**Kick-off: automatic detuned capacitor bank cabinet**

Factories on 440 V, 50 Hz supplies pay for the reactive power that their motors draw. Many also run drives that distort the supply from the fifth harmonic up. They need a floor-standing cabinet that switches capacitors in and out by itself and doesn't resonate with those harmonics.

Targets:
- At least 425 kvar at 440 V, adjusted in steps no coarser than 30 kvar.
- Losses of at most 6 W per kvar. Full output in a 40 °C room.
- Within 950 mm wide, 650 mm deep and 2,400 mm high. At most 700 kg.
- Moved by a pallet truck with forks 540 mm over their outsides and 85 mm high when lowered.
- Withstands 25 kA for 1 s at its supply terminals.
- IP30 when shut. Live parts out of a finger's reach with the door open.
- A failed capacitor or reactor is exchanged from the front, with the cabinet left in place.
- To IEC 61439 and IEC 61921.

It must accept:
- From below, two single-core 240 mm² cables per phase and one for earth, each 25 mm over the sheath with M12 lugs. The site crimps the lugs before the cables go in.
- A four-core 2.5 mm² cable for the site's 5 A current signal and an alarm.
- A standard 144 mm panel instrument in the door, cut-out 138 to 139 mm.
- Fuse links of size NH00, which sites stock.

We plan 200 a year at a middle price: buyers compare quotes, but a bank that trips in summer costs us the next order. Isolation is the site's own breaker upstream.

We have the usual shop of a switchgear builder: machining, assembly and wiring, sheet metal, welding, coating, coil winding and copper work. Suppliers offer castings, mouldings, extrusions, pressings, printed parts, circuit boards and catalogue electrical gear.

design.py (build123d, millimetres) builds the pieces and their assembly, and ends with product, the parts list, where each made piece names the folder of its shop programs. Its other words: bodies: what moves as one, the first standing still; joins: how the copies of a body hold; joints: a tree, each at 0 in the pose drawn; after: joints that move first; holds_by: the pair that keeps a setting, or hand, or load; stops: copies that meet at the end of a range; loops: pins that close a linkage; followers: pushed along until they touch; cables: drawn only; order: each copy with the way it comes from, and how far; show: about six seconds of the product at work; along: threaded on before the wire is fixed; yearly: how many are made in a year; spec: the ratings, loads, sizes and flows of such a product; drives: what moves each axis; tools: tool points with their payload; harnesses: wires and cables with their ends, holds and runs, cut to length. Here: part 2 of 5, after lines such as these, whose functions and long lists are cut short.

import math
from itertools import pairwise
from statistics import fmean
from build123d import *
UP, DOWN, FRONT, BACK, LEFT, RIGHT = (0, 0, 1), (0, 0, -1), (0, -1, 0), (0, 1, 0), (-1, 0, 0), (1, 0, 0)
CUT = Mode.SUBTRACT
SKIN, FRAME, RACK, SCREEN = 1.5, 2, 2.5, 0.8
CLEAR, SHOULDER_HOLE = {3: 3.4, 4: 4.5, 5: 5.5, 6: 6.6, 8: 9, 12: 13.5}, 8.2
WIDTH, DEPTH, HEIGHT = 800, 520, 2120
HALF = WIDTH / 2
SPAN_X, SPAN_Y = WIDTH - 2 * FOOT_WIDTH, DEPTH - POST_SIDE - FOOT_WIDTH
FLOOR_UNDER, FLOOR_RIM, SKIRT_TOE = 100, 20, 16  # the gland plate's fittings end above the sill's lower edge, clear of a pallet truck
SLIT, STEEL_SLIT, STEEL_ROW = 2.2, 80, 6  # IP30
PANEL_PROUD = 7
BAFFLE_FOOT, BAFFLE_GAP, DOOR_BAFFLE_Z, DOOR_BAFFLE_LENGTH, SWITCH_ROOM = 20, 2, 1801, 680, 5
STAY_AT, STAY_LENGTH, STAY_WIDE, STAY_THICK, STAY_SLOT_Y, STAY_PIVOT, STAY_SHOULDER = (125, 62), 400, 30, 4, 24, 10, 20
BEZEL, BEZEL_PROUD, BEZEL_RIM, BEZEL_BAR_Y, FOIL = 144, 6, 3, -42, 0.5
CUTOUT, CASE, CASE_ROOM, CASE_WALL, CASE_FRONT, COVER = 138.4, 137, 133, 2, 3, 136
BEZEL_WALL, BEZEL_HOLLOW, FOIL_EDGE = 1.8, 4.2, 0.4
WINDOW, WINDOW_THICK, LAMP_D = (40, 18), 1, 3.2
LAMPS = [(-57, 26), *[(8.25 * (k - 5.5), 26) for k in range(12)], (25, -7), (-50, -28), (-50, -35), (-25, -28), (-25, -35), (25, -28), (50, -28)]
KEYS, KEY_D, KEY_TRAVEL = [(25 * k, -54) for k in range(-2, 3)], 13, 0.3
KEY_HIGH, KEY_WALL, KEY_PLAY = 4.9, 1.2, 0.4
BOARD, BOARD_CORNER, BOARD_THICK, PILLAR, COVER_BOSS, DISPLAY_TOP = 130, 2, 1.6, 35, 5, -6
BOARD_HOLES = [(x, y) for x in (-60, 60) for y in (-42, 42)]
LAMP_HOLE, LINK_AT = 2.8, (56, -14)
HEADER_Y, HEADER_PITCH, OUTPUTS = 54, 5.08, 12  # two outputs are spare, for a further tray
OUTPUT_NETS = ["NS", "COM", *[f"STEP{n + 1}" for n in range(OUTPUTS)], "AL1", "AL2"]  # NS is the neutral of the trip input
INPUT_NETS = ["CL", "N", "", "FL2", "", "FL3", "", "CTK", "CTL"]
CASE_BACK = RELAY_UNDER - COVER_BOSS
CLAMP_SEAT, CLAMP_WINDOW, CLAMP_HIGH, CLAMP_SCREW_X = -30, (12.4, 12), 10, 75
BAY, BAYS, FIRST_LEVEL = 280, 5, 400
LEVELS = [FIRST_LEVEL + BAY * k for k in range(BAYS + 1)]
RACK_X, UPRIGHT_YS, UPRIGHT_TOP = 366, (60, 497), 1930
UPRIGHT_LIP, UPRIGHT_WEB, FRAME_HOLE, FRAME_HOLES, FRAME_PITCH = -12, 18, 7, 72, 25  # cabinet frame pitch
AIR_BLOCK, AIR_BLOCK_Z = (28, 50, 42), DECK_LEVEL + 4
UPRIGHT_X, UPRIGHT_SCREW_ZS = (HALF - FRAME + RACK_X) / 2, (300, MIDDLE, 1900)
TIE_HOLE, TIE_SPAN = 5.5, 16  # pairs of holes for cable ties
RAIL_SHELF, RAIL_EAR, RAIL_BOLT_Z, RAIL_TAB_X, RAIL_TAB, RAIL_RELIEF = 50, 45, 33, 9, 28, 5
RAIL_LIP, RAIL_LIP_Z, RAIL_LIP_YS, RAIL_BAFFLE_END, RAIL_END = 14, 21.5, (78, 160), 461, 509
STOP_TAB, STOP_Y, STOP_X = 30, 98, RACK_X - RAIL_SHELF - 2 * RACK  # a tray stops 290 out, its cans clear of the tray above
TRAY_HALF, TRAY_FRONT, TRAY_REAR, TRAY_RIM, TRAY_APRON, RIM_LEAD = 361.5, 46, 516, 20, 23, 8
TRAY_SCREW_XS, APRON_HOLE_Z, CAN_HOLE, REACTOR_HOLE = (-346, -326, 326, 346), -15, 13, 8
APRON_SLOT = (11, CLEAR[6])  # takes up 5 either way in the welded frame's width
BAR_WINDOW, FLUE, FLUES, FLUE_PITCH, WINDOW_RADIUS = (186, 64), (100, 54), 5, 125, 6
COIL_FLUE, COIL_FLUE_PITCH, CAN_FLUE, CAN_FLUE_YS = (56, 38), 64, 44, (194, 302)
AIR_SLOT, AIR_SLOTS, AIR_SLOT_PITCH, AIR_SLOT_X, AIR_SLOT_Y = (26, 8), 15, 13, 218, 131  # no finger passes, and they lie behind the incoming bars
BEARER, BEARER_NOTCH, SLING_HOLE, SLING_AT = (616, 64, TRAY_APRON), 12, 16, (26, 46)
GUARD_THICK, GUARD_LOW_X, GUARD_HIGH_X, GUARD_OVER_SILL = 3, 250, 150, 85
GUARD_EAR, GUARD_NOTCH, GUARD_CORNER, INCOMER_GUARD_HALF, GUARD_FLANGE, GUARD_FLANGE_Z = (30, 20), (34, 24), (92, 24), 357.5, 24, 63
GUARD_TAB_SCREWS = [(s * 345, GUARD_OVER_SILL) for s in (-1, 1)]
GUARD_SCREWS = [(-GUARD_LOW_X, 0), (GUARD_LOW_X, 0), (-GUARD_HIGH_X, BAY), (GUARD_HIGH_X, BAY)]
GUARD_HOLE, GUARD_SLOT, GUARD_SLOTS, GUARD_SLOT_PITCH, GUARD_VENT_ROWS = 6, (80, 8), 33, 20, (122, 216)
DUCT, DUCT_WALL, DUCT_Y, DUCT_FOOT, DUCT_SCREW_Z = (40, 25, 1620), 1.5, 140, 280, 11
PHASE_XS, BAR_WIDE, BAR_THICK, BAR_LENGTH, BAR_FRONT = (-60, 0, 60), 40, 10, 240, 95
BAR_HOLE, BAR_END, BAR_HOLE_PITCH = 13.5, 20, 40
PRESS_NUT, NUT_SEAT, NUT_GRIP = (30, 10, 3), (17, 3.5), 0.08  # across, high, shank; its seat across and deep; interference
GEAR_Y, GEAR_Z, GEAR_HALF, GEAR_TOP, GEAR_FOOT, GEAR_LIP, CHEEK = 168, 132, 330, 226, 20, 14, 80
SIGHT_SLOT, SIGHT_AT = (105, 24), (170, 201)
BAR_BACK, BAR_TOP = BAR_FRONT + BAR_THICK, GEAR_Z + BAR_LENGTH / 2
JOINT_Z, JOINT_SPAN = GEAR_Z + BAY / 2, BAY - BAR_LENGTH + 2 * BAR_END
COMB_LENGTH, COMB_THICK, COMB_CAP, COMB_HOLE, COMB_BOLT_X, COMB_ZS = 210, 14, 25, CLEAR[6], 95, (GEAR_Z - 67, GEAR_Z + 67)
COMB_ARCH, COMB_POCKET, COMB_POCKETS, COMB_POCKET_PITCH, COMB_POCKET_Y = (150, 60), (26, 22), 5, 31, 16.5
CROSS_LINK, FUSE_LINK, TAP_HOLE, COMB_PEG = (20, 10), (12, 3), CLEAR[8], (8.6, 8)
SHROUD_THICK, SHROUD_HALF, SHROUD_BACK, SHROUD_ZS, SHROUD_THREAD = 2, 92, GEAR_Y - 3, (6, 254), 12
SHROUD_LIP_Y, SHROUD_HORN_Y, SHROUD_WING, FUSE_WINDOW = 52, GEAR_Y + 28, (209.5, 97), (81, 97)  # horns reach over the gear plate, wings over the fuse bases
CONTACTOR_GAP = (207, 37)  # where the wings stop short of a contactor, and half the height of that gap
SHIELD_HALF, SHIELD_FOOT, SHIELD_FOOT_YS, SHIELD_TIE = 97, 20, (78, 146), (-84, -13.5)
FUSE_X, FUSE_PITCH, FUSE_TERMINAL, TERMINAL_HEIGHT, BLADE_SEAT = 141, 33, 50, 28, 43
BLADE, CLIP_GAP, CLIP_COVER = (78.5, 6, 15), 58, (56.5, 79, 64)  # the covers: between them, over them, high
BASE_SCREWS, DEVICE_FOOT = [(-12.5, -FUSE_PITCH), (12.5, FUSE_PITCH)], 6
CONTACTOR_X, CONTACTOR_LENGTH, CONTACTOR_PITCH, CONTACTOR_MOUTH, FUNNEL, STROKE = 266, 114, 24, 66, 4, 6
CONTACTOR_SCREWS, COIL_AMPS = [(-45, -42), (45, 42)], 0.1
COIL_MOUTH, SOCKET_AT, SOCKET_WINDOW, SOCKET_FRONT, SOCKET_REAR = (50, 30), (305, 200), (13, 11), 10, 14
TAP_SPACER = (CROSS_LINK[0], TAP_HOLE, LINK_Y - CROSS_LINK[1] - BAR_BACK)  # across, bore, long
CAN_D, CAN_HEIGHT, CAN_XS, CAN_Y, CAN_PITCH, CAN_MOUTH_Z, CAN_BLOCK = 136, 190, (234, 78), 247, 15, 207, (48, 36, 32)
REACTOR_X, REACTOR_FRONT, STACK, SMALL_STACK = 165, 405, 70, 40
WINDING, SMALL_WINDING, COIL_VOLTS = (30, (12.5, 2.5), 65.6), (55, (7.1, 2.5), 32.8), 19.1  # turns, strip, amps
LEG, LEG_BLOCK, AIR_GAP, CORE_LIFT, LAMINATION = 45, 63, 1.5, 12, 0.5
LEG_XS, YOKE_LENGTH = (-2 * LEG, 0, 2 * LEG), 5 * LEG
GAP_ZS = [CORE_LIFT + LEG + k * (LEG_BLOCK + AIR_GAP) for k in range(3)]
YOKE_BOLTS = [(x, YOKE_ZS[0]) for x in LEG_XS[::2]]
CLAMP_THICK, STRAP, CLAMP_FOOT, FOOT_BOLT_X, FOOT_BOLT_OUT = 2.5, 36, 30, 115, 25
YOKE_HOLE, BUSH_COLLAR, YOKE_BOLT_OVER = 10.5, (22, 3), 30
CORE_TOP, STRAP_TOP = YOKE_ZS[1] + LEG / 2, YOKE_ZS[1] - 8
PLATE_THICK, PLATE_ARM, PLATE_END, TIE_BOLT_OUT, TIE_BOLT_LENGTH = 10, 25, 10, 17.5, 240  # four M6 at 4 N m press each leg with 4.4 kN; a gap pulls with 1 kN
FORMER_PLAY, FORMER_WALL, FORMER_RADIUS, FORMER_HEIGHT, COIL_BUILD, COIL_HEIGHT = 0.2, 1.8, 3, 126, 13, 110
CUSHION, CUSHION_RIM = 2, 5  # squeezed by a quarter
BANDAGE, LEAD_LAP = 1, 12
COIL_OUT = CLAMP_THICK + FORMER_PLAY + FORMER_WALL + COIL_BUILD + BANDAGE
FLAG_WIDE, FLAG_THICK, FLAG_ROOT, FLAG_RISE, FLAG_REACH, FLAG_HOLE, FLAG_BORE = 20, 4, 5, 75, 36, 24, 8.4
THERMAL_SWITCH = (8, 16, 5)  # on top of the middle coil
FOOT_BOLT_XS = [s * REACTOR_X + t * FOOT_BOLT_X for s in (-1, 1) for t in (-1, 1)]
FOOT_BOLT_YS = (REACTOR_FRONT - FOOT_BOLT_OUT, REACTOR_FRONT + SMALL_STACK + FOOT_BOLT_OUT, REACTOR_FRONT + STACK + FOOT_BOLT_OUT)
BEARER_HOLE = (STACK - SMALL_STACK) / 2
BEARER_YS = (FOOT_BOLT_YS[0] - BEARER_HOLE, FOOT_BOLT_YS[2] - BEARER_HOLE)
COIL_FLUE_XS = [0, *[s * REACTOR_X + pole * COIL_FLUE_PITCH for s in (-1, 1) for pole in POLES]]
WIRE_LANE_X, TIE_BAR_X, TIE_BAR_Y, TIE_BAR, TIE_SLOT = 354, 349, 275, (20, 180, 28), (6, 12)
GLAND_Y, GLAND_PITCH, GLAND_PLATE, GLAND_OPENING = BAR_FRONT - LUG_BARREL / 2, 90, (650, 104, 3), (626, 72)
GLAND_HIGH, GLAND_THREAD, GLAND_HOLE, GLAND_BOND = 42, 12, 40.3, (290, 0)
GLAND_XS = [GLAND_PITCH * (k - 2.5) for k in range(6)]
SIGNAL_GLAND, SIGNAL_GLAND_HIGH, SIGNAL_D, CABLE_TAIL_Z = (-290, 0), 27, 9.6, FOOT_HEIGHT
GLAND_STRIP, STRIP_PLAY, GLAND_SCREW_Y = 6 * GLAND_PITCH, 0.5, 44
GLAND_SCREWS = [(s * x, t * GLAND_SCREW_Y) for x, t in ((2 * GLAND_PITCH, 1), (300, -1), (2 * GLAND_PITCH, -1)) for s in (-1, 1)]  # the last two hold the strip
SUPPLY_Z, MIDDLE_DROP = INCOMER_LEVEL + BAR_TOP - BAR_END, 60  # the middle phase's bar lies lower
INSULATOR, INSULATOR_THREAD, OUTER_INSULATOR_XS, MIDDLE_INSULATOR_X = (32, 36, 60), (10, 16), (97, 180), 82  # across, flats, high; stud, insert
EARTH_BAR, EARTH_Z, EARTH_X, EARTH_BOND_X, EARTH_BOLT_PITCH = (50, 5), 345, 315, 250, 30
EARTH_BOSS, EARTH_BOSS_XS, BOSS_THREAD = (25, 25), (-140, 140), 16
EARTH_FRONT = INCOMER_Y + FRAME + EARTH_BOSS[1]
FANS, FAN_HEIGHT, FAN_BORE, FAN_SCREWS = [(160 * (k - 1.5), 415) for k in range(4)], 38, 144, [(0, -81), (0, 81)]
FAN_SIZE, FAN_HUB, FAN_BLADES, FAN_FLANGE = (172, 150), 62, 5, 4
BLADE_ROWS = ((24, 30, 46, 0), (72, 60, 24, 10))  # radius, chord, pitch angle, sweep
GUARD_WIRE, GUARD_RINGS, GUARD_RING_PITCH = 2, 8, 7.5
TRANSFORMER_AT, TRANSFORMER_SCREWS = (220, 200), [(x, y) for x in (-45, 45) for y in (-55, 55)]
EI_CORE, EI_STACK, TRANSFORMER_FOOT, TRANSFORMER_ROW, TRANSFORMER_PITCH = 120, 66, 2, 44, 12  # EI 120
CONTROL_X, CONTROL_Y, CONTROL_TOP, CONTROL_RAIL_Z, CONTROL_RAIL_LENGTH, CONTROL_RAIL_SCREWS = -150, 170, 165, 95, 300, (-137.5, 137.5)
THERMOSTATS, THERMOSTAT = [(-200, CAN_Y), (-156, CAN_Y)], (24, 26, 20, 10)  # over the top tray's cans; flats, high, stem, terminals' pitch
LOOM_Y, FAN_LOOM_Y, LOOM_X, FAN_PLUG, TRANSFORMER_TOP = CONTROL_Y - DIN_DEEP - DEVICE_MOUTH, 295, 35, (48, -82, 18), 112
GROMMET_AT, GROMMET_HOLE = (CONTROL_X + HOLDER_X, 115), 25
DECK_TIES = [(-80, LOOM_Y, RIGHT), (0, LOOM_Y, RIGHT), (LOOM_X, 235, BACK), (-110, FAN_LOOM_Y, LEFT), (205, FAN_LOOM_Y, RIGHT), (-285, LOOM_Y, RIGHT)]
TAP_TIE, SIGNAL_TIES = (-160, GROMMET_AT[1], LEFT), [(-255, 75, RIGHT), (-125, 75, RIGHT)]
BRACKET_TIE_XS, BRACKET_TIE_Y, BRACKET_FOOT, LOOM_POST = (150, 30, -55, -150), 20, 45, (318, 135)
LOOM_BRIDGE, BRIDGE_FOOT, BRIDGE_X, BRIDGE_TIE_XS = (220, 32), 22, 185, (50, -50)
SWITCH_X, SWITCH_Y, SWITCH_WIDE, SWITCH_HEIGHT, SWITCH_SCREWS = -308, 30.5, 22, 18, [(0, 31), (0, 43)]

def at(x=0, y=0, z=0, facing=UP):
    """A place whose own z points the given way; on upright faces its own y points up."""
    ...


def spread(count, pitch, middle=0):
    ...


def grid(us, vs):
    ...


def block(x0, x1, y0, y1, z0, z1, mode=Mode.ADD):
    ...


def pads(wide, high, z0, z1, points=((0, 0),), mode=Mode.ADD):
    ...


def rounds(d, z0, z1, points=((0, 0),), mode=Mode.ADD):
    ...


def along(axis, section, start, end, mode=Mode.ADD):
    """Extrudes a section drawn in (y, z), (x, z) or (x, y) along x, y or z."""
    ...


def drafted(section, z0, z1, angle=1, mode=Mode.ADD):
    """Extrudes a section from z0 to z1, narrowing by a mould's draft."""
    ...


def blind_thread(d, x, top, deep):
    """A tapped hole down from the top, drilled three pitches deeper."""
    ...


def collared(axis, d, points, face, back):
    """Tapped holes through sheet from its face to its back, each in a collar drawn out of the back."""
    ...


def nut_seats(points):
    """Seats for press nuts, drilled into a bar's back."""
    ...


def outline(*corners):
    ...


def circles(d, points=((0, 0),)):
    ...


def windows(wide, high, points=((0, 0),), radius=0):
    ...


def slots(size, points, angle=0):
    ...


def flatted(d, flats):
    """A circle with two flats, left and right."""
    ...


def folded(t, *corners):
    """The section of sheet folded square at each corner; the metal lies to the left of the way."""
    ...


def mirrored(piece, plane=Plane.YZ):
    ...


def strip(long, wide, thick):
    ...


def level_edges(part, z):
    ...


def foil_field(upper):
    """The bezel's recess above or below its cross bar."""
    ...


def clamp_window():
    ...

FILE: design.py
def make_controller_case():
    hollow, face, rebate = BEZEL - 2 * BEZEL_WALL, BEZEL_PROUD - FOIL, BEZEL_PROUD - FOIL - WINDOW_THICK
    with BuildPart() as part:
        drafted(windows(BEZEL, BEZEL, radius=2), 0, BEZEL_PROUD)
        fillet(part.edges().group_by(Axis.Z)[-1], 1)
        drafted(windows(hollow, hollow, radius=1), 0, BEZEL_HOLLOW, mode=CUT)
        drafted(windows(CASE, CASE, radius=3), BEZEL_HOLLOW, CASE_BACK, 0.5)
        drafted(windows(CASE_ROOM, CASE_ROOM, radius=2), CASE_BACK, CASE_FRONT, mode=CUT)
        drafted(circles(LAMP_HOLE + 2.6, LAMPS), CASE_FRONT, -2)
        drafted(circles(7.6, BOARD_HOLES), CASE_FRONT, DISPLAY_TOP)
        fillet(level_edges(part, CASE_FRONT) + level_edges(part, BEZEL_HOLLOW), 0.7)
        for upper in (True, False):
            along("z", windows(*foil_field(upper), 1), face, BEZEL_PROUD, CUT)
        fillet(level_edges(part, face), FOIL_EDGE)
        chamfer(part.faces().sort_by(Axis.Z)[0].inner_wires()[0].edges(), 0.5)  # leads the cover in
        along("z", windows(WINDOW[0] + 5, WINDOW[1] + 5, radius=0.6), rebate, face, CUT)
        fillet(level_edges(part, rebate), 0.5)
        along("z", windows(*WINDOW, radius=0.5), CASE_FRONT, face, CUT)
        rounds(LAMP_HOLE, -2, face, LAMPS, CUT)
        rounds(KEY_D + 0.5, CASE_FRONT, face, KEYS, CUT)
        drafted(circles(4, BOARD_HOLES), DISPLAY_TOP, CASE_FRONT, 0.5, CUT)
        along("x", clamp_window(), -CASE / 2, CASE / 2, CUT)
    return part.part


def make_controller_fascia():
    wide, high, middle = foil_field(True)
    with BuildPart() as part:
        along("z", windows(wide - 2 * FOIL_EDGE, high - 2 * FOIL_EDGE, middle, 1), 0, FOIL)
        pads(*WINDOW, 0, FOIL, mode=CUT)
        rounds(LAMP_D + 0.2, 0, FOIL, LAMPS, CUT)
    return part.part


def make_key_fascia():
    wide, high, middle = foil_field(False)
    with BuildPart() as part:
        along("z", windows(wide - 2 * FOIL_EDGE, high - 2 * FOIL_EDGE, middle, 1), 0, FOIL)
        rounds(KEY_D + 0.6, 0, FOIL, KEYS, CUT)
    return part.part


def make_display_window():
    return strip(WINDOW[0] + 4, WINDOW[1] + 4, WINDOW_THICK)


def make_key():
    high, wall, stem_end, seat = KEY_HIGH, KEY_WALL, -3.5, KEY_PLAY - 1
    with BuildPart() as part:
        drafted(circles(KEY_D), 0, high)
        fillet(part.edges().sort_by(Axis.Z)[-1], wall)
        rounds(KEY_D + 3, -wall, 0)
        drafted(circles(KEY_D - 2 * wall), -wall, high - wall, mode=CUT)
        drafted(circles(5.7), high - wall, stem_end, 0.5)
        fillet(part.faces().filter_by(Plane.XY).sort_by(Axis.Z)[-2].edges(), 0.4)
        rounds(3.7, stem_end, seat, mode=CUT)  # slips over the switch's plunger; the flange keeps it behind the bezel
        drafted(circles(2.9), seat, high - wall, 0.5, CUT)
    return part.part


def bare_board():
    with BuildPart() as part:
        along("z", windows(BOARD, BOARD, radius=BOARD_CORNER), 0, BOARD_THICK)
        rounds(3.2, 0, BOARD_THICK, BOARD_HOLES, CUT)
    return part.part


def make_display_board():
    return bare_board()


def make_relay_board():
    return bare_board()


def make_controller_cover():
    with BuildPart() as part:
        along("z", windows(COVER, COVER, radius=2.5), -CASE_WALL, 0)
        along("z", windows(CASE_ROOM - 0.4, CASE_ROOM - 0.4, radius=2) - windows(CASE_ROOM - 3, CASE_ROOM - 3, radius=1), 0, CASE_WALL)
        drafted(circles(7, BOARD_HOLES), 0, COVER_BOSS)
        fillet([e for e in level_edges(part, 0) if max(abs(e.center().X), abs(e.center().Y)) < CASE_ROOM / 2], 0.6)
        rounds(CLEAR[3], -CASE_WALL, COVER_BOSS, BOARD_HOLES, CUT)
        for nets, y in ((OUTPUT_NETS, HEADER_Y), (INPUT_NETS, -HEADER_Y)):  # plug-in terminals, 5.08 pitch
            along("z", windows(len(nets) * HEADER_PITCH + 4, 11, [(0, y)], 1), -CASE_WALL, 0, CUT)
        along("z", slots((40, SLIT), grid(spread(9, 8), [0]), 90), -CASE_WALL, 0, CUT)
    return part.part


def make_controller_clamp():  # hooks into the case's wall; its screw bears on the door
    wall, inside = CASE / 2 - 0.2, CASE_ROOM / 2 - 0.5
    with BuildPart() as part:
        block(wall, CLAMP_SCREW_X + 5, -6, 6, -6, CLAMP_HIGH)
        block(inside, wall, -5, 5, 0, 5)
        block(inside - 2, inside, -5, 5, -5, 5)
        rounds(4.4, -6, CLAMP_HIGH, [(CLAMP_SCREW_X, 0)], CUT)
        rounds(5, CLAMP_HIGH - 6, CLAMP_HIGH, [(CLAMP_SCREW_X, 0)], CUT)
    return part.part


# ---------------------------------------------------------------- rack

def make_upright():  # the same either way round
    half, foot = (HALF - FRAME - RACK_X) / 2, FLOOR_UNDER + FLOOR_RIM
    taps = [z - foot for z in (*UPRIGHT_SCREW_ZS, *[level + RAIL_BOLT_Z for level in LEVELS])]
    with BuildPart() as part:
        along("z", folded(RACK, (half, UPRIGHT_LIP), (half, UPRIGHT_WEB), (-half, UPRIGHT_WEB), (-half, UPRIGHT_LIP)), 0, UPRIGHT_TOP - foot)
        for s in (-1, 1):
            collared("x", 6, grid([0], taps), s * half, s * (half - RACK))
            collared("x", 8, grid([0], spread(2, EARTH_BOLT_PITCH, EARTH_Z - foot)), s * half, s * (half - RACK))
        row = grid([0], spread(FRAME_HOLES, FRAME_PITCH, (UPRIGHT_TOP - foot) / 2))
        along("y", windows(FRAME_HOLE, FRAME_HOLE, row), UPRIGHT_WEB - RACK, UPRIGHT_WEB, CUT)
    return part.part


def make_air_block():  # plugs the uprights and the gaps beside them at the fan deck
    return strip(*AIR_BLOCK)


def make_left_tray_rail():  # its shelf is greased
    front, top, edge = TRAY_FRONT + FRAME, RAIL_LIP_Z + RACK, RACK_X - STOP_X
    with BuildPart() as part:
        along("y", folded(RACK, (0, RAIL_LIP_Z - RACK), (0, -RACK), (RAIL_SHELF, -RACK)), front + 2 * RACK, RAIL_END)
        for ear in ((front, RAIL_LIP_YS[0] - RAIL_RELIEF), (RAIL_BAFFLE_END + RAIL_RELIEF, RAIL_END)):
            block(0, RACK, *ear, RACK, RAIL_EAR)
        along("y", folded(RACK, (RAIL_LIP, top), (0, top), (0, RACK)), *RAIL_LIP_YS)  # holds the drawn tray down by its rim
        baffle = folded(RACK, (RACK_X + SKIN + BAFFLE_GAP - HALF - PANEL_PROUD, RAIL_LIP_Z), (0, RAIL_LIP_Z), (0, RACK))
        along("y", baffle, RAIL_LIP_YS[1] + RAIL_RELIEF, RAIL_BAFFLE_END)  # reaches to the side panel, so that the air goes through the tray
        along("x", folded(RACK, (front + RACK, -RAIL_TAB), (front + RACK, -RACK), (STOP_Y, -RACK)), RAIL_TAB_X, RAIL_SHELF)  # the tray's apron bolts to it
        along("y", folded(RACK, (RAIL_TAB_X, -RACK), (edge - RACK, -RACK), (edge - RACK, -RAIL_TAB)), *spread(2, STOP_TAB, STOP_Y))  # a screw in it stops the tray
        along("x", circles(CLEAR[6], grid(UPRIGHT_YS, [RAIL_BOLT_Z])), 0, RACK, CUT)
        along("x", circles(4, [(DUCT_Y, DUCT_SCREW_Z)]), 0, RACK, CUT)
        collared("y", 6, [(RACK_X - x, APRON_HOLE_Z) for x in TRAY_SCREW_XS[2:]], front, front + RACK)
        collared("x", 8, [(STOP_Y, APRON_HOLE_Z)], edge, edge - RACK)
    return part.part


def make_right_tray_rail():
    return mirrored(make_left_tray_rail())


def shelf():
    """Rims up at the sides and rear, and an apron down in front, under which the bars of the tray below slide out."""
    bend, apron, end = 2 * FRAME, TRAY_FRONT + FRAME, TRAY_REAR - 2 * FRAME
    along("y", folded(FRAME, (-TRAY_HALF, TRAY_RIM), (-TRAY_HALF, 0), (TRAY_HALF, 0), (TRAY_HALF, TRAY_RIM)), TRAY_FRONT + bend, TRAY_REAR - bend)
    along("x", folded(FRAME, (apron, -TRAY_APRON), (apron, 0), (TRAY_REAR, 0), (TRAY_REAR, TRAY_RIM)), bend - TRAY_HALF, TRAY_HALF - bend)
    along("x", outline((end - RIM_LEAD, TRAY_RIM), (end, TRAY_RIM - RIM_LEAD), (end, TRAY_RIM)), -TRAY_HALF, TRAY_HALF, CUT)  # leads in under the rails' lips
    along("y", slots(APRON_SLOT, grid(TRAY_SCREW_XS, [APRON_HOLE_Z])), TRAY_FRONT, apron, CUT)
    collared("y", 5, [(x, APRON_HOLE_Z) for x, _ in GUARD_SCREWS], TRAY_FRONT, apron)


def make_tray():
    with BuildPart() as part:
        shelf()
        along("z", windows(*BAR_WINDOW, [(0, BAR_FRONT - BAR_THICK / 2)], WINDOW_RADIUS), 0, FRAME, CUT)  # all three phases pass one window
        rounds(CAN_HOLE, 0, FRAME, [(s * x, CAN_Y) for s in (-1, 1) for x in CAN_XS], CUT)
        rounds(REACTOR_HOLE, 0, FRAME, grid(FOOT_BOLT_XS, FOOT_BOLT_YS), CUT)
        along("z", windows(*FLUE, grid(spread(FLUES, FLUE_PITCH), [sum(BEARER_YS) / 2]), WINDOW_RADIUS), 0, FRAME, CUT)
        along("z", windows(*COIL_FLUE, grid(COIL_FLUE_XS, BEARER_YS), WINDOW_RADIUS), 0, FRAME, CUT)  # air rises along both faces of the coils
        rounds(CAN_FLUE, 0, FRAME, grid(spread(5, CAN_XS[0] - CAN_XS[1]), CAN_FLUE_YS), CUT)
        along("z", slots(AIR_SLOT, [(x, AIR_SLOT_Y) for s in (-1, 1) for x in spread(AIR_SLOTS, AIR_SLOT_PITCH, s * AIR_SLOT_X)], 90), 0, FRAME, CUT)
    return part.part


def make_tray_bearer():  # as deep as the apron, so that a tray stands level on a lift table
    (long, wide, deep), taps = BEARER, grid(FOOT_BOLT_XS, (-BEARER_HOLE, BEARER_HOLE))
    with BuildPart() as part:
        along("x", folded(RACK, (wide / 2, -deep), (wide / 2, 0), (-wide / 2, 0), (-wide / 2, -deep)), -long / 2, long / 2)
        along("z", windows(*COIL_FLUE, grid(COIL_FLUE_XS, [0]), WINDOW_RADIUS), -RACK, 0, CUT)
        pads(2 * BEARER_NOTCH, 4 * RACK, -deep, 0, grid(spread(2, long), [-wide / 2]), CUT)  # the front flange passes the stop screws, the rear one meets them
        collared("z", 6, taps, 0, -RACK)
    return part.part


def tie_slots(y, z):
    return windows(*TIE_SLOT, grid([y], spread(4, CONTACTOR_PITCH, z)))


def make_gear_plate():  # its cheeks stand on the tray, and each ends in a post to which the wires are tied
    x, low, post, (wide, high, _) = TIE_BAR_X, 3 * FRAME, TIE_BAR_Y - GEAR_Y, TIE_BAR
    reach = post + wide / 2
    taps = [(s * (middle + u), GEAR_Z + s * v) for s in (-1, 1)
            for middle, screws in ((FUSE_X, BASE_SCREWS), (CONTACTOR_X, CONTACTOR_SCREWS)) for u, v in screws]
    with BuildPart() as part:
        along("z", folded(FRAME, (-x, reach), (-x, 0), (x, 0), (x, reach)), low, CHEEK)
        pads(FRAME, wide, FRAME, FRAME + high, grid(spread(2, 2 * x - FRAME), [post]))
        along("x", tie_slots(post, GEAR_Z), -x, x, CUT)
        along("x", circles(SLING_HOLE, [SLING_AT]), -x, x, CUT)  # a loaded tray is slung by these and by pins through the reactors' top yokes
        along("x", folded(FRAME, (-GEAR_FOOT, FRAME), (FRAME, FRAME), (FRAME, GEAR_TOP), (-GEAR_LIP, GEAR_TOP)), -GEAR_HALF, GEAR_HALF)
        collared("y", 5, taps, 0, FRAME)
        collared("y", 6, grid((-COMB_BOLT_X, COMB_BOLT_X), COMB_ZS), 0, FRAME)
        along("y", windows(*SOCKET_WINDOW, grid(spread(2, 2 * SOCKET_AT[0]), SOCKET_AT[1:])), 0, FRAME, CUT)
        along("y", slots(SIGHT_SLOT, grid(spread(2, 2 * SIGHT_AT[0]), SIGHT_AT[1:])), 0, FRAME, CUT)  # a can's risen lid is seen, and the tray is drawn, by these
    return part.part


def make_tie_bar():  # wires are tied to it
    wide, high, foot = TIE_BAR
    with BuildPart() as part:
        along("y", folded(FRAME, (0, high), (0, 0), (foot, 0)), -wide / 2, wide / 2)
        along("x", tie_slots(0, GEAR_Z - FRAME), 0, FRAME, CUT)
    return part.part


def make_fan_deck():  # its rear lip reaches to the back panel, so that the exhaust can't turn back
    lip_z, lip_y, half = TRAY_RIM + 2 * FRAME, DEPTH + PANEL_PROUD - SKIN - BAFFLE_GAP, SPAN_X / 2 - BAFFLE_GAP
    ties = [(x + s * way[1], y + s * way[0]) for x, y, way in (*DECK_TIES, TAP_TIE, *SIGNAL_TIES) for s in spread(2, TIE_SPAN)]
    with BuildPart() as part:
        shelf()
        along("x", folded(FRAME, (TRAY_REAR, TRAY_RIM), (TRAY_REAR, lip_z), (lip_y, lip_z)), -half, half)
        rounds(FAN_BORE, 0, FRAME, FANS, CUT)
        rounds(GROMMET_HOLE, 0, FRAME, [GROMMET_AT], CUT)
        rounds(SHOULDER_HOLE, 0, FRAME, [STAY_AT], CUT)
        rounds(TIE_HOLE, 0, FRAME, ties, CUT)
        collared("z", 4, [(x + u, y + v) for x, y in FANS for u, v in FAN_SCREWS], FRAME, 0)
        collared("z", 4, [(SWITCH_X + u, SWITCH_Y + v) for u, v in SWITCH_SCREWS], FRAME, 0)
        collared("z", 5, [(TRANSFORMER_AT[0] + u, TRANSFORMER_AT[1] + v) for u, v in TRANSFORMER_SCREWS], FRAME, 0)
        collared("z", 8, THERMOSTATS, FRAME, 0)
    return part.part


def make_control_bracket():
    half, top = CONTROL_RAIL_LENGTH / 2 + 10, CONTROL_TOP
    with BuildPart() as part:
        along("x", folded(FRAME, (BRACKET_TIE_Y + TIE_SPAN, top), (0, top), (0, 0), (BRACKET_FOOT, 0)), -half, half)
        rounds(TIE_HOLE, top - FRAME, top, grid(BRACKET_TIE_XS, spread(2, TIE_SPAN, BRACKET_TIE_Y)), CUT)
        collared("y", 5, grid(CONTROL_RAIL_SCREWS, [CONTROL_RAIL_Z]), 0, FRAME)
    return part.part


def make_loom_bridge():  # carries the control loom over the warm transformer
    x, y = (size / 2 for size in LOOM_BRIDGE)
    with BuildPart() as part:
        along("y", folded(FRAME, (-x - BRIDGE_FOOT, 0), (-x, 0), (-x, CONTROL_TOP - FRAME), (x, CONTROL_TOP - FRAME), (x, 0), (x + BRIDGE_FOOT, 0)), -y, y)
        rounds(TIE_HOLE, CONTROL_TOP - FRAME, CONTROL_TOP, grid(BRIDGE_TIE_XS, spread(2, TIE_SPAN)), CUT)
    return part.part


def make_guard():  # unbroken, so that the air can't go round the trays; its ears lie in the notches of the next guard
    with BuildPart() as part:
        with BuildSketch() as sheet:
            add(windows(2 * TRAY_HALF, BAY - 2, [(0, BAY / 2)]))
            add(windows(*GUARD_EAR, GUARD_SCREWS))
            add(windows(*GUARD_NOTCH, [(x, BAY - y) for x, y in GUARD_SCREWS]), mode=CUT)
            add(windows(*GUARD_CORNER, grid((-TRAY_HALF, TRAY_HALF), (0, BAY))), mode=CUT)
            fillet(sheet.vertices(), 4)
        extrude(amount=GUARD_THICK)
        rounds(GUARD_HOLE, 0, GUARD_THICK, GUARD_SCREWS, CUT)
    return part.part


def make_incomer_guard():  # earthed steel: its top lies on the tray's apron, its flange stiffens the foot and shuts the gap to the sill
    x, ears = INCOMER_GUARD_HALF, GUARD_SCREWS[2:]
    with BuildPart() as part:
        along("x", folded(FRAME, (GUARD_FLANGE_Z, GUARD_FLANGE), (GUARD_FLANGE_Z, 0), (BAY - 1, 0)), -x, x)
        pads(*GUARD_EAR, 0, FRAME, ears)
        pads(*GUARD_NOTCH, 0, FRAME, grid((-GUARD_LOW_X, GUARD_LOW_X), [BAY]), CUT)
        pads(*GUARD_CORNER, 0, FRAME, grid((-TRAY_HALF, TRAY_HALF), [BAY]), CUT)
        rounds(GUARD_HOLE, 0, FRAME, ears, CUT)
        rounds(CLEAR[8], 0, FRAME, GUARD_TAB_SCREWS, CUT)  # wide, for the welded tabs
        along("z", slots(GUARD_SLOT, grid(spread(GUARD_SLOTS, GUARD_SLOT_PITCH), GUARD_VENT_ROWS), 90), 0, FRAME, CUT)
    return part.part


def make_bar_shroud():  # stays over bars, links and fuse terminals when the guard is off for a fuse; its notches sit on the combs
    t, x, face, (low, top), (tip, wing) = SHROUD_THICK, SHROUD_HALF, BAR_FRONT - COMB_CAP, SHROUD_ZS, SHROUD_WING
    with BuildPart() as part:
        for back, *ends in ((SHROUD_BACK, low, COMB_ZS[0]), (SHROUD_HORN_Y, COMB_ZS[1], top - 2 * t)):
            along("z", folded(t, (x, back), (x, face), (-x, face), (-x, back)), *ends)
        along("z", folded(t, (tip, SHROUD_BACK), (tip, wing), (x, wing), (x, face), (-x, face), (-x, wing), (-tip, wing), (-tip, SHROUD_BACK)), *COMB_ZS)
        along("x", folded(t, (face, top - 3 * t), (face, top), (SHROUD_LIP_Y, top)), t - x, x - t)
        along("y", windows(2 * (tip - COMB_BOLT_X + 9), COMB_THICK + 1, grid((-tip, tip), COMB_ZS)), face - t, SHROUD_BACK, CUT)
        block(-tip, tip, SHROUD_BACK - GEAR_LIP, SHROUD_BACK, GEAR_TOP - FRAME - 3, GEAR_TOP + 3, CUT)
        block(-tip, tip, SHROUD_BACK, SHROUD_HORN_Y, COMB_ZS[1], GEAR_TOP + 3, CUT)
        end, beside = CONTACTOR_GAP
        for s in (-1, 1):  # the wings fold back round the fuses' load side links, and pass the contactors
            block(s * end, s * (tip + 2 * t), wing - t, SHROUD_BACK, GEAR_Z - beside, GEAR_Z + beside, CUT)
            for way, comb in zip((1, -1), COMB_ZS):  # the brims hang on the wings' ends, and so lie clear of the flanks in the flat sheet
                edge, out = comb + way * (COMB_THICK + 1) / 2, tip + t
                block(s * (tip - t), s * out, wing - t, SHROUD_BACK, edge, edge + way * 2 * t, CUT)
                brim = [(s * out, edge + way * 3 * t), (s * out, edge), (s * (FUSE_X + CLIP_COVER[1] / 2), edge)]
                along("y", folded(t, *brim[::-s * way]), wing + 2 * t, SHROUD_BACK)
        along("y", windows(*FUSE_WINDOW, grid((-FUSE_X, FUSE_X), [GEAR_Z]), 3), wing - t, wing, CUT)
        along("y", circles(CLEAR[5], [(0, COMB_ZS[1])]), face - t, face, CUT)
    return part.part


def make_joint_shield():  # hangs under a shelf, as deep as its apron, and fences the bars' joints over the shroud below
    x, bend = SHIELD_HALF, 2 * FRAME
    with BuildPart() as part:
        along("z", folded(FRAME, (x, SHROUD_LIP_Y), (x, GEAR_Y), (-x, GEAR_Y), (-x, SHROUD_LIP_Y)), -TRAY_APRON, -bend)
        for s in (-1, 1):
            foot = [(s * (x + SHIELD_FOOT), 0), (s * (x - FRAME), 0), (s * (x - FRAME), -TRAY_APRON)]
            along("y", folded(FRAME, *foot[::s]), *SHIELD_FOOT_YS)
        along("y", circles(TIE_HOLE, [SHIELD_TIE]), GEAR_Y - FRAME, GEAR_Y, CUT)
    return part.part

def gland_blank():  # non-magnetic; holes for EN 62444 glands M40 and M20
    wide, deep, thick = GLAND_PLATE
    with BuildPart() as part:
        along("z", windows(wide, deep, radius=5), 0, thick)
        rounds(GLAND_HOLE, 0, thick, grid(GLAND_XS, [0]), CUT)
        rounds(20.3, 0, thick, [SIGNAL_GLAND], CUT)
        rounds(CLEAR[5], 0, thick, GLAND_SCREWS, CUT)
        rounds(CLEAR[12], 0, thick, [GLAND_BOND], CUT)
    return part.part


def make_gland_plate():  # split along the M40 glands, so that each cable is laid in with its gland and lug already on
    _, deep, thick = GLAND_PLATE
    with BuildPart() as part:
        add(gland_blank())
        block(-GLAND_STRIP / 2, GLAND_STRIP / 2, -deep / 2, 0, 0, thick, CUT)
    return part.part


def make_gland_strip():  # shuts the gland plate in front of the cables
    _, deep, thick = GLAND_PLATE
    with BuildPart() as part:
        add(gland_blank())
        block(STRIP_PLAY - GLAND_STRIP / 2, GLAND_STRIP / 2 - STRIP_PLAY, -deep / 2, -STRIP_PLAY, 0, thick, Mode.INTERSECT)
    return part.part


# ---------------------------------------------------------------- bars

def make_busbar():
    ends = grid([0], spread(2, BAR_LENGTH - 2 * BAR_END))
    with BuildPart() as part:
        pads(BAR_WIDE, BAR_LENGTH, 0, BAR_THICK)
        rounds(BAR_HOLE, 0, BAR_THICK, ends, CUT)
        nut_seats(ends)
        rounds(TAP_HOLE, 0, BAR_THICK, grid([0], spread(3, FUSE_PITCH) + [z - GEAR_Z for z in COMB_ZS]), CUT)
    return part.part


def incoming_bar(start, end, joint, lugs, insulators, spare=()):
    with BuildPart() as part:
        block(start, end, -BAR_WIDE / 2, BAR_WIDE / 2, 0, BAR_THICK)
        rounds(BAR_HOLE, 0, BAR_THICK, grid([joint, *lugs, *spare], [0]), CUT)
        nut_seats(grid([joint, *lugs], [0]))
        rounds(CLEAR[8], 0, BAR_THICK, grid(insulators, [0]), CUT)
    return part.part


def make_incoming_bar():  # runs out sideways to a DIN 43673 bar end 40
    last = GLAND_XS[-1] + BAR_HOLE_PITCH
    return incoming_bar(PHASE_XS[2] - BAR_END, last + BAR_END, PHASE_XS[2], GLAND_XS[-2:], OUTER_INSULATOR_XS, [last])


def make_middle_incoming_bar():
    half = MIDDLE_INSULATOR_X + INSULATOR[0] / 2
    return incoming_bar(-half, half, PHASE_XS[1], GLAND_XS[2:4], (-MIDDLE_INSULATOR_X, MIDDLE_INSULATOR_X))


def fishplate(span):
    with BuildPart() as part:
        pads(BAR_WIDE, span + 2 * BAR_END, 0, BAR_THICK)
        rounds(BAR_HOLE, 0, BAR_THICK, grid([0], spread(2, span)), CUT)
    return part.part


def make_fishplate():
    return fishplate(JOINT_SPAN)


def make_long_fishplate():
    return fishplate(JOINT_SPAN + MIDDLE_DROP)


def make_cross_link():  # feeds one pole of both fuse bases; tapped M8 behind each bar
    (wide, thick), span = CROSS_LINK, 2 * (FUSE_X - FUSE_TERMINAL)
    with BuildPart() as part:
        pads(span + wide, wide, 0, thick)
        rounds(TAP_HOLE, 0, thick, grid(spread(2, span), [0]), CUT)
        rounds(8, 0, thick, grid(PHASE_XS, [0]), CUT)
    return part.part


def make_tap_spacer():
    across, bore, long = TAP_SPACER
    with BuildPart() as part:
        rounds(across, 0, long)
        Hole(bore / 2)
    return part.part


def fuse_link(pole):
    """A cranked strip from a fuse's terminal into the contactor, whose poles stand closer."""
    (wide, thick), palm, riser = FUSE_LINK, 18, 17
    rise, shift = CONTACTOR_MOUTH - TERMINAL_HEIGHT, pole * (CONTACTOR_PITCH - FUSE_PITCH)
    tip = CONTACTOR_X - CONTACTOR_LENGTH / 2 + 16 - FUSE_X - FUSE_TERMINAL
    edges = [[(s * palm / 2, 0), (s * palm / 2, 9), (shift + s * wide / 2, rise - 6), (shift + s * wide / 2, rise + thick)] for s in (1, -1)]
    with BuildPart() as part:
        along("y", folded(thick, (-10, 0), (riser, 0), (riser, rise), (tip, rise)), -palm, palm)
        along("x", outline(*edges[0], *edges[1][::-1]), -palm, tip, Mode.INTERSECT)
        rounds(8.5, 0, thick, mode=CUT)
    return part.part


def make_left_fuse_link():
    return fuse_link(-1)


def make_middle_fuse_link():
    return fuse_link(0)


def make_right_fuse_link():
    return fuse_link(1)


def comb_moulding():
    """A bridge with three seats, parted at half its thickness; the pockets in both faces lengthen the creepage path."""
    seat = BAR_BACK - GEAR_Y
    front = seat - BAR_THICK
    with BuildPart() as part:
        with BuildSketch():
            add(windows(COMB_LENGTH, -front, [(0, front / 2)], 2))
            add(windows(BAR_WIDE + 0.4, 2 * BAR_THICK, grid(PHASE_XS, [front])), mode=CUT)
            add(windows(*COMB_ARCH, radius=10), mode=CUT)
        extrude(amount=COMB_THICK / 2, taper=1)
        pockets = windows(*COMB_POCKET, grid(spread(COMB_POCKETS, COMB_POCKET_PITCH), [seat + COMB_POCKET_Y]), 4)
        drafted(pockets, COMB_THICK / 2, COMB_THICK / 2 - 4, 3, CUT)
        mirror(about=Plane.XY)
        along("y", circles(COMB_PEG[0], grid(PHASE_XS, [0])), seat - COMB_PEG[1], seat + 1)  # the bars hang on these when their fishplates are off
    return part.part


def make_bar_comb():
    with BuildPart() as part:
        add(comb_moulding())
        along("y", circles(COMB_HOLE, grid((-COMB_BOLT_X, COMB_BOLT_X), [0])), BAR_FRONT - GEAR_Y, 0, CUT)
    return part.part


def make_comb_cap():
    with BuildPart() as part:
        pads(COMB_LENGTH, COMB_THICK, 0, COMB_CAP)
        rounds(COMB_HOLE, 0, COMB_CAP, grid((-COMB_BOLT_X, COMB_BOLT_X), [0]), CUT)
        blind_thread(5, 0, COMB_CAP, SHROUD_THREAD)
    return part.part


def make_earth_bar():  # bolted to the frame's bosses, and by its legs to both front uprights of the rack
    (wide, thick), toe = EARTH_BAR, UPRIGHT_YS[0] + UPRIGHT_LIP - EARTH_FRONT
    x = RACK_X - thick
    with BuildPart() as part:
        along("z", folded(thick, (-x, toe), (-x, 0), (x, 0), (x, toe)), -wide / 2, wide / 2)
        along("y", circles(BAR_HOLE, [(EARTH_BOND_X, 0)]), 0, thick, CUT)
        along("y", circles(NUT_SEAT[0], [(EARTH_X, 0)]), 0, thick, CUT)
        along("y", circles(CLEAR[8], grid(EARTH_BOSS_XS, [0])), 0, thick, CUT)
        along("x", circles(CLEAR[8], grid([UPRIGHT_YS[0] - EARTH_FRONT], spread(2, EARTH_BOLT_PITCH))), -RACK_X, RACK_X, CUT)
    return part.part


# ---------------------------------------------------------------- reactors; the laminations lie square to y

def yoke(stack):
    with BuildPart() as part:
        along("y", windows(YOKE_LENGTH, LEG), -stack / 2, stack / 2)
        along("y", circles(YOKE_HOLE, grid(LEG_XS[::2], [0])), -stack / 2, stack / 2, CUT)
    return part.part


def round_leg(stack, inside, wall, high):
    """A sleeve round a leg and its straps, beginning so far outside the former's bore."""
    wide, deep = LEG + 2 * FORMER_PLAY, stack + 2 * (CLAMP_THICK + FORMER_PLAY)
    with BuildPart() as part:
        for out, mode in ((inside + wall, Mode.ADD), (inside, CUT)):
            along("z", windows(wide + 2 * out, deep + 2 * out, radius=FORMER_RADIUS + out), -high / 2, high / 2, mode)
    return part.part


def make_yoke():
    return yoke(STACK)


def make_small_yoke():
    return yoke(SMALL_STACK)


def make_leg_block():
    return strip(LEG, STACK, LEG_BLOCK)


def make_small_leg_block():
    return strip(LEG, SMALL_STACK, LEG_BLOCK)


def make_gap_strip():
    return strip(YOKE_LENGTH + 2 * CUSHION_RIM, STACK, AIR_GAP)


def make_small_gap_strip():
    return strip(YOKE_LENGTH + 2 * CUSHION_RIM, SMALL_STACK, AIR_GAP)


def make_gap_pad():
    return strip(LEG, STACK, AIR_GAP)


def make_small_gap_pad():
    return strip(LEG, SMALL_STACK, AIR_GAP)


def make_coil_former():
    return round_leg(STACK, 0, FORMER_WALL, FORMER_HEIGHT)


def make_small_coil_former():
    return round_leg(SMALL_STACK, 0, FORMER_WALL, FORMER_HEIGHT)


def coil(stack, winding):
    """The room that the winding fills. Its sleeved start comes out over the lower end and its finish at the top; each laps on a terminal's back."""
    (wide, thick), flag, end = winding[1], -stack / 2 - COIL_OUT, COIL_HEIGHT / 2
    with BuildPart() as part:
        add(round_leg(stack, FORMER_WALL, COIL_BUILD, COIL_HEIGHT))
        for s, layer in ((-1, COIL_BUILD), (1, thick)):
            block(-wide / 2, wide / 2, flag, flag + BANDAGE + layer, s * end, s * (end + thick))
            block(-wide / 2, wide / 2, flag, flag + thick, s * end, s * (end + LEAD_LAP))
    return part.part


def make_reactor_coil():
    return coil(STACK, WINDING)


def make_small_reactor_coil():
    return coil(SMALL_STACK, SMALL_WINDING)


def bandage(stack):
    """Glass tape, wound first under the terminals and then over them: it parts them from the turns and, varnished, bears their loads."""
    flag, half = -stack / 2 - COIL_OUT, FLAG_WIDE / 2
    crown = flag - FLAG_THICK - BANDAGE
    with BuildPart() as part:
        add(round_leg(stack, FORMER_WALL + COIL_BUILD, BANDAGE, COIL_HEIGHT))
        along("z", outline((-STRAP / 2, flag), (-half - BANDAGE, crown), (half + BANDAGE, crown), (STRAP / 2, flag)), -COIL_HEIGHT / 2, COIL_HEIGHT / 2)
        block(-half, half, flag - FLAG_THICK, flag, -COIL_HEIGHT / 2, COIL_HEIGHT / 2, CUT)
    return part.part


def make_coil_bandage():
    return bandage(STACK)


def make_small_coil_bandage():
    return bandage(SMALL_STACK)


def make_core_clamp():  # two feet, between which the air comes out under the yoke, and three straps that run up inside the formers
    half = FOOT_BOLT_X + 10
    with BuildPart() as part:
        along("x", folded(CLAMP_THICK, (-FOOT_BOLT_OUT - 10, 0), (0, 0), (0, GAP_ZS[0] - 5)), -half, half)
        block(CLAMP_FOOT - half, half - CLAMP_FOOT, -FOOT_BOLT_OUT - 10, 0, 0, CORE_LIFT, CUT)
        pads(STRAP, CLAMP_THICK, CORE_LIFT, STRAP_TOP, grid(LEG_XS, [-CLAMP_THICK / 2]))
        along("y", circles(YOKE_HOLE, YOKE_BOLTS), -CLAMP_THICK, 0, CUT)
        rounds(7, 0, CLAMP_THICK, grid((-FOOT_BOLT_X, FOOT_BOLT_X), [-FOOT_BOLT_OUT]), CUT)
    return part.part


def tie_bolts(stack):
    """They stand between the coils; each pair goes round both yokes, and so links no flux."""
    return grid((-LEG, LEG), spread(2, stack + 2 * TIE_BOLT_OUT))


def yoke_plate(stack, hole):  # the tie bolts draw two of them together, and so clamp yokes, leg blocks and gaps
    with BuildPart() as part:
        with BuildSketch() as blank:
            add(windows(PLATE_ARM, stack + 2 * (TIE_BOLT_OUT + PLATE_END), grid((-LEG, LEG), [0])))
            Rectangle(2 * LEG, PLATE_ARM)
            fillet(blank.vertices(), 5)
        extrude(amount=PLATE_THICK)
        rounds(hole, 0, PLATE_THICK, tie_bolts(stack), CUT)
    return part.part


def make_press_plate():
    return yoke_plate(STACK, CLEAR[6])


def make_small_press_plate():
    return yoke_plate(SMALL_STACK, CLEAR[6])


def make_anchor_plate():
    return yoke_plate(STACK, 6)


def make_small_anchor_plate():
    return yoke_plate(SMALL_STACK, 6)


def cushion(stack):  # lies under the top gap strip, and presses the three formers down on the lower one
    wide, deep = LEG + 2 * FORMER_PLAY, stack + 2 * (CLAMP_THICK + FORMER_PLAY)
    with BuildPart() as part:
        pads(YOKE_LENGTH + 2 * CUSHION_RIM, stack + 2 * (CLAMP_THICK + CUSHION_RIM), -CUSHION, 0)
        pads(wide, deep, -CUSHION, 0, grid(LEG_XS, [0]), CUT)
    return part.part


def make_coil_cushion():
    return cushion(STACK)


def make_small_coil_cushion():
    return cushion(SMALL_STACK)


def make_coil_terminal():  # brazed to an end of the winding, its root bandaged in; takes an M8 lug
    with BuildPart() as part:
        along("x", folded(FLAG_THICK, (0, FLAG_ROOT), (0, FLAG_RISE), (-FLAG_REACH, FLAG_RISE)), -FLAG_WIDE / 2, FLAG_WIDE / 2)
        rounds(FLAG_BORE, FLAG_RISE - FLAG_THICK, FLAG_RISE, [(0, -FLAG_HOLE)], CUT)
    return part.part


# ---------------------------------------------------------------- bought units

def clamp_screws(d, top, sunk, points):
    """A unit's terminal screws, each in a well that keeps fingers off it."""
    rounds(d + 1, top - sunk - 2, top, points, CUT)
    rounds(d, top - sunk - 2, top - sunk, points)
    pads(d + 0.5, d / 6, top - sunk - 1, top - sunk, points, CUT)


def make_capacitor():  # the groove under the rolled lid unfolds at overpressure and tears the leads
    r, top, (wide, deep, high), poles = CAN_D / 2, CAN_HEIGHT, CAN_BLOCK, spread(3, CAN_PITCH)
    can = outline((0, -16), (6, -16), (6, 0), (r - 3, 0), (r, 3), (r, top - 24), (r - 3, top - 20), (r, top - 16),
                  (r, top - 2), (r + 2, top - 2), (r + 2, top + 3), (r - 1, top + 3), (r - 2, top), (0, top))
    with BuildPart() as part:
        revolve(Plane.XZ * can, Axis.Z)
        pads(wide, deep, top, top + high)  # the insulating terminal block, with a mouth at each end of each pole
        chamfer(part.edges().filter_by(Axis.X).group_by(Axis.Z)[-1], 5)
        block(wide / 2, wide / 2 + 12, -12, 12, top, top + 22)  # the discharge resistors' case
        pads(11, 1, CAN_MOUTH_Z - 5.5, CAN_MOUTH_Z + 5.5, grid(poles, spread(2, deep - 1)), CUT)
        pads(1.5, deep, top + high - 7, top + high, grid(spread(2, CAN_PITCH), [0]), CUT)
        clamp_screws(8, top + high, 4, grid(poles, [0]))
    return part.part


def make_fuse_base():  # three-pole NH00; each clip lies under a cover with a slit for the blade
    poles, barriers, jaw, (between, over, high) = spread(3, FUSE_PITCH), spread(4, FUSE_PITCH), 10, CLIP_COVER
    clips, terminals, fixings = spread(2, CLIP_GAP + jaw), grid(spread(2, 2 * FUSE_TERMINAL), poles), grid(spread(2, 25), poles)
    cover = [(between / 2, 22), (CLIP_GAP / 2, 22), (CLIP_GAP / 2, high - 2), (over / 2, high - 2), (over / 2, high), (between / 2, high)]
    with BuildPart() as part:
        pads(120, 3 * FUSE_PITCH + 2, 0, 22)
        pads(120, 2, 22, 54, grid([0], barriers))
        pads(over, 2, 22, high, grid([0], barriers))
        pads(32, 2, 22, high, grid([FUSE_TERMINAL], barriers[::3]))
        for s in (-1, 1):
            along("y", outline(*[(s * u, v) for u, v in cover[::s]]), barriers[0], barriers[-1])
        pads(over, BLADE[1] + 1, BLADE_SEAT - 1, high, grid([0], poles), CUT)
        pads(32, 22, 22, TERMINAL_HEIGHT, grid(spread(2, 88), poles))
        pads(jaw, BLADE[1] + 6, TERMINAL_HEIGHT, BLADE_SEAT + BLADE[2], grid(clips, poles))
        pads(jaw, BLADE[1], BLADE_SEAT, BLADE_SEAT + BLADE[2], grid(clips, poles), CUT)
        rounds(8, 10, TERMINAL_HEIGHT, terminals, CUT)
        rounds(CLEAR[5], 0, DEVICE_FOOT, fixings, CUT)
        rounds(12, DEVICE_FOOT, 22, fixings, CUT)
    return part.part


def make_fuse():  # NH00; z = 0 is the blades' lower edge
    lugs = grid(spread(2, 47), [0])
    with BuildPart() as part:
        along("x", windows(28, 44, [(0, 9)], 3), -24.5, 24.5)
        pads(BLADE[0], BLADE[1], 0, BLADE[2])
        pads(2, 6, 31, 35, lugs)
        pads(2, 12, 35, 45, lugs)
    return part.part


def make_contactor():  # the poles run along x
    half, poles, waist, shoulder, face = CONTACTOR_LENGTH / 2, spread(3, CONTACTOR_PITCH), 50, 92, 114
    with BuildPart() as part:
        along("y", outline((-half, waist), (half, waist), (half, shoulder), (34, shoulder), (30, face), (-30, face), (-34, shoulder), (-half, shoulder)), -36, 36)
        chamfer(part.edges().group_by(Axis.Z)[-1], 2)
        pads(100, 72, DEVICE_FOOT, waist)
        along("z", windows(106, 96, radius=5), 0, DEVICE_FOOT)
        pads(12, 6, DEVICE_FOOT + 6, waist - 6, grid(spread(4, 18), spread(2, 72)), CUT)  # ribs of the magnet's housing
        pads(26, 3, shoulder - 10, shoulder, grid(spread(2, 96), spread(2, CONTACTOR_PITCH)), CUT)  # creepage grooves between the poles
        pads(18, FUSE_LINK[0] + 1, CONTACTOR_MOUTH, CONTACTOR_MOUTH + FUSE_LINK[1], grid([9 - half], poles), CUT)
        pads(2 * FUNNEL, 14, CONTACTOR_MOUTH - 1, CONTACTOR_MOUTH + 13, grid((-half, half), poles), CUT)  # a ferrule's collar goes in here
        clamp_screws(11, shoulder, 4, grid(spread(2, 92), poles))
        pads(2, 6, *spread(2, 6, COIL_MOUTH[1]), grid(COIL_MOUTH[:1], spread(2, CONTACTOR_PITCH)), CUT)  # coil terminals A1 and A2
        rounds(CLEAR[5], 0, DEVICE_FOOT, CONTACTOR_SCREWS, CUT)
        pads(30.4, 40.4, 96 - STROKE, 108, mode=CUT)
        pads(10.4, 20.4, 108, face, mode=CUT)
    return part.part


def make_contactor_armature():
    with BuildPart() as part:
        pads(30, 40, 96, 108)
        pads(10, 20, 108, 116)
    return part.part


def make_thermal_switch():
    return strip(*THERMAL_SWITCH)


def make_coil_socket():  # takes a two-pole plug of 5.08 pitch
    wide, high = (size - 0.2 for size in SOCKET_WINDOW)
    with BuildPart() as part:
        pads(wide, high, -SOCKET_REAR, SOCKET_FRONT)
        pads(wide + 4, high + 4, 0, 2)
        along("y", outline((-wide / 2, -8), (wide / 2, -8), (wide / 2 + 0.6, -FRAME), (-wide / 2 - 0.6, -FRAME)), -3, 3)
        pads(2 * HEADER_PITCH + 0.4, 8, SOCKET_FRONT - 8, SOCKET_FRONT, mode=CUT)
        pads(1, 1, SOCKET_FRONT - 8, SOCKET_FRONT - 1, grid(spread(2, HEADER_PITCH), [0]))
        pads(3, 3, -SOCKET_REAR, 1 - SOCKET_REAR, grid(spread(2, HEADER_PITCH), [0]), CUT)
    return part.part


def make_fan_frame():  # it blows upward, over its struts
    with BuildPart() as part:
        for z in (0, FAN_HEIGHT - FAN_FLANGE):
            along("z", flatted(*FAN_SIZE), z, z + FAN_FLANGE)
        rounds(FAN_BORE + 5, 0, FAN_HEIGHT)
        pads(10, FAN_SIZE[0] - 1, 0, FAN_HEIGHT)
        block(FAN_PLUG[0] - 12, FAN_PLUG[0] + 12, FAN_PLUG[1], -40, 0, FAN_HEIGHT)
        rounds(FAN_BORE, 0, FAN_HEIGHT, mode=CUT)
        with Locations((0, 0, FAN_HEIGHT - FAN_FLANGE / 2)), PolarLocations(0, 2, 45, 180):
            Box(FAN_BORE + 2, 6, FAN_FLANGE)
        rounds(FAN_HUB, FAN_HEIGHT - 6, FAN_HEIGHT)
        rounds(50, 12, FAN_HEIGHT)
        rounds(CLEAR[4], 0, FAN_HEIGHT, FAN_SCREWS, CUT)
    return part.part


def make_fan_impeller():  # turns anticlockwise seen from above, each blade's low edge leading
    low, high = 3, FAN_HEIGHT - 7
    with BuildPart() as part:
        for turn in range(0, 360, 360 // FAN_BLADES):
            loft([Rot(0, 0, turn) * at(r, sweep, (low + high) / 2, RIGHT) * Rot(0, 0, -pitch) * windows(chord, 2) for r, chord, pitch, sweep in BLADE_ROWS])
        rounds(FAN_HUB, low, high)
        rounds(FAN_BORE - 3, 0, FAN_HEIGHT, mode=Mode.INTERSECT)
        rounds(50.1, 11.9, FAN_HEIGHT, mode=CUT)
    return part.part


def make_fan_guard():  # on the fan's top; its underside lies behind the screwed guards
    with BuildPart() as part:
        with BuildSketch():
            for r in (FAN_BORE / 2 - 1 - GUARD_RING_PITCH * k for k in range(GUARD_RINGS)):
                Circle(r)
                Circle(r - GUARD_WIRE, mode=CUT)
            SlotOverall(FAN_SIZE[0], 8.5, rotation=90)
            Rectangle(FAN_BORE - 4, GUARD_WIRE)
        extrude(amount=GUARD_WIRE)
        rounds(4.4, 0, GUARD_WIRE, FAN_SCREWS, CUT)
    return part.part


def transformer_core(mode=Mode.ADD):
    middle = TRANSFORMER_FOOT + 5 * EI_CORE / 12
    sheet = windows(EI_CORE, 5 * EI_CORE / 6, [(0, middle)]) - windows(EI_CORE / 6, EI_CORE / 2, grid(spread(2, EI_CORE / 2), [middle]))
    along("y", sheet, -EI_STACK / 2, EI_STACK / 2, mode)
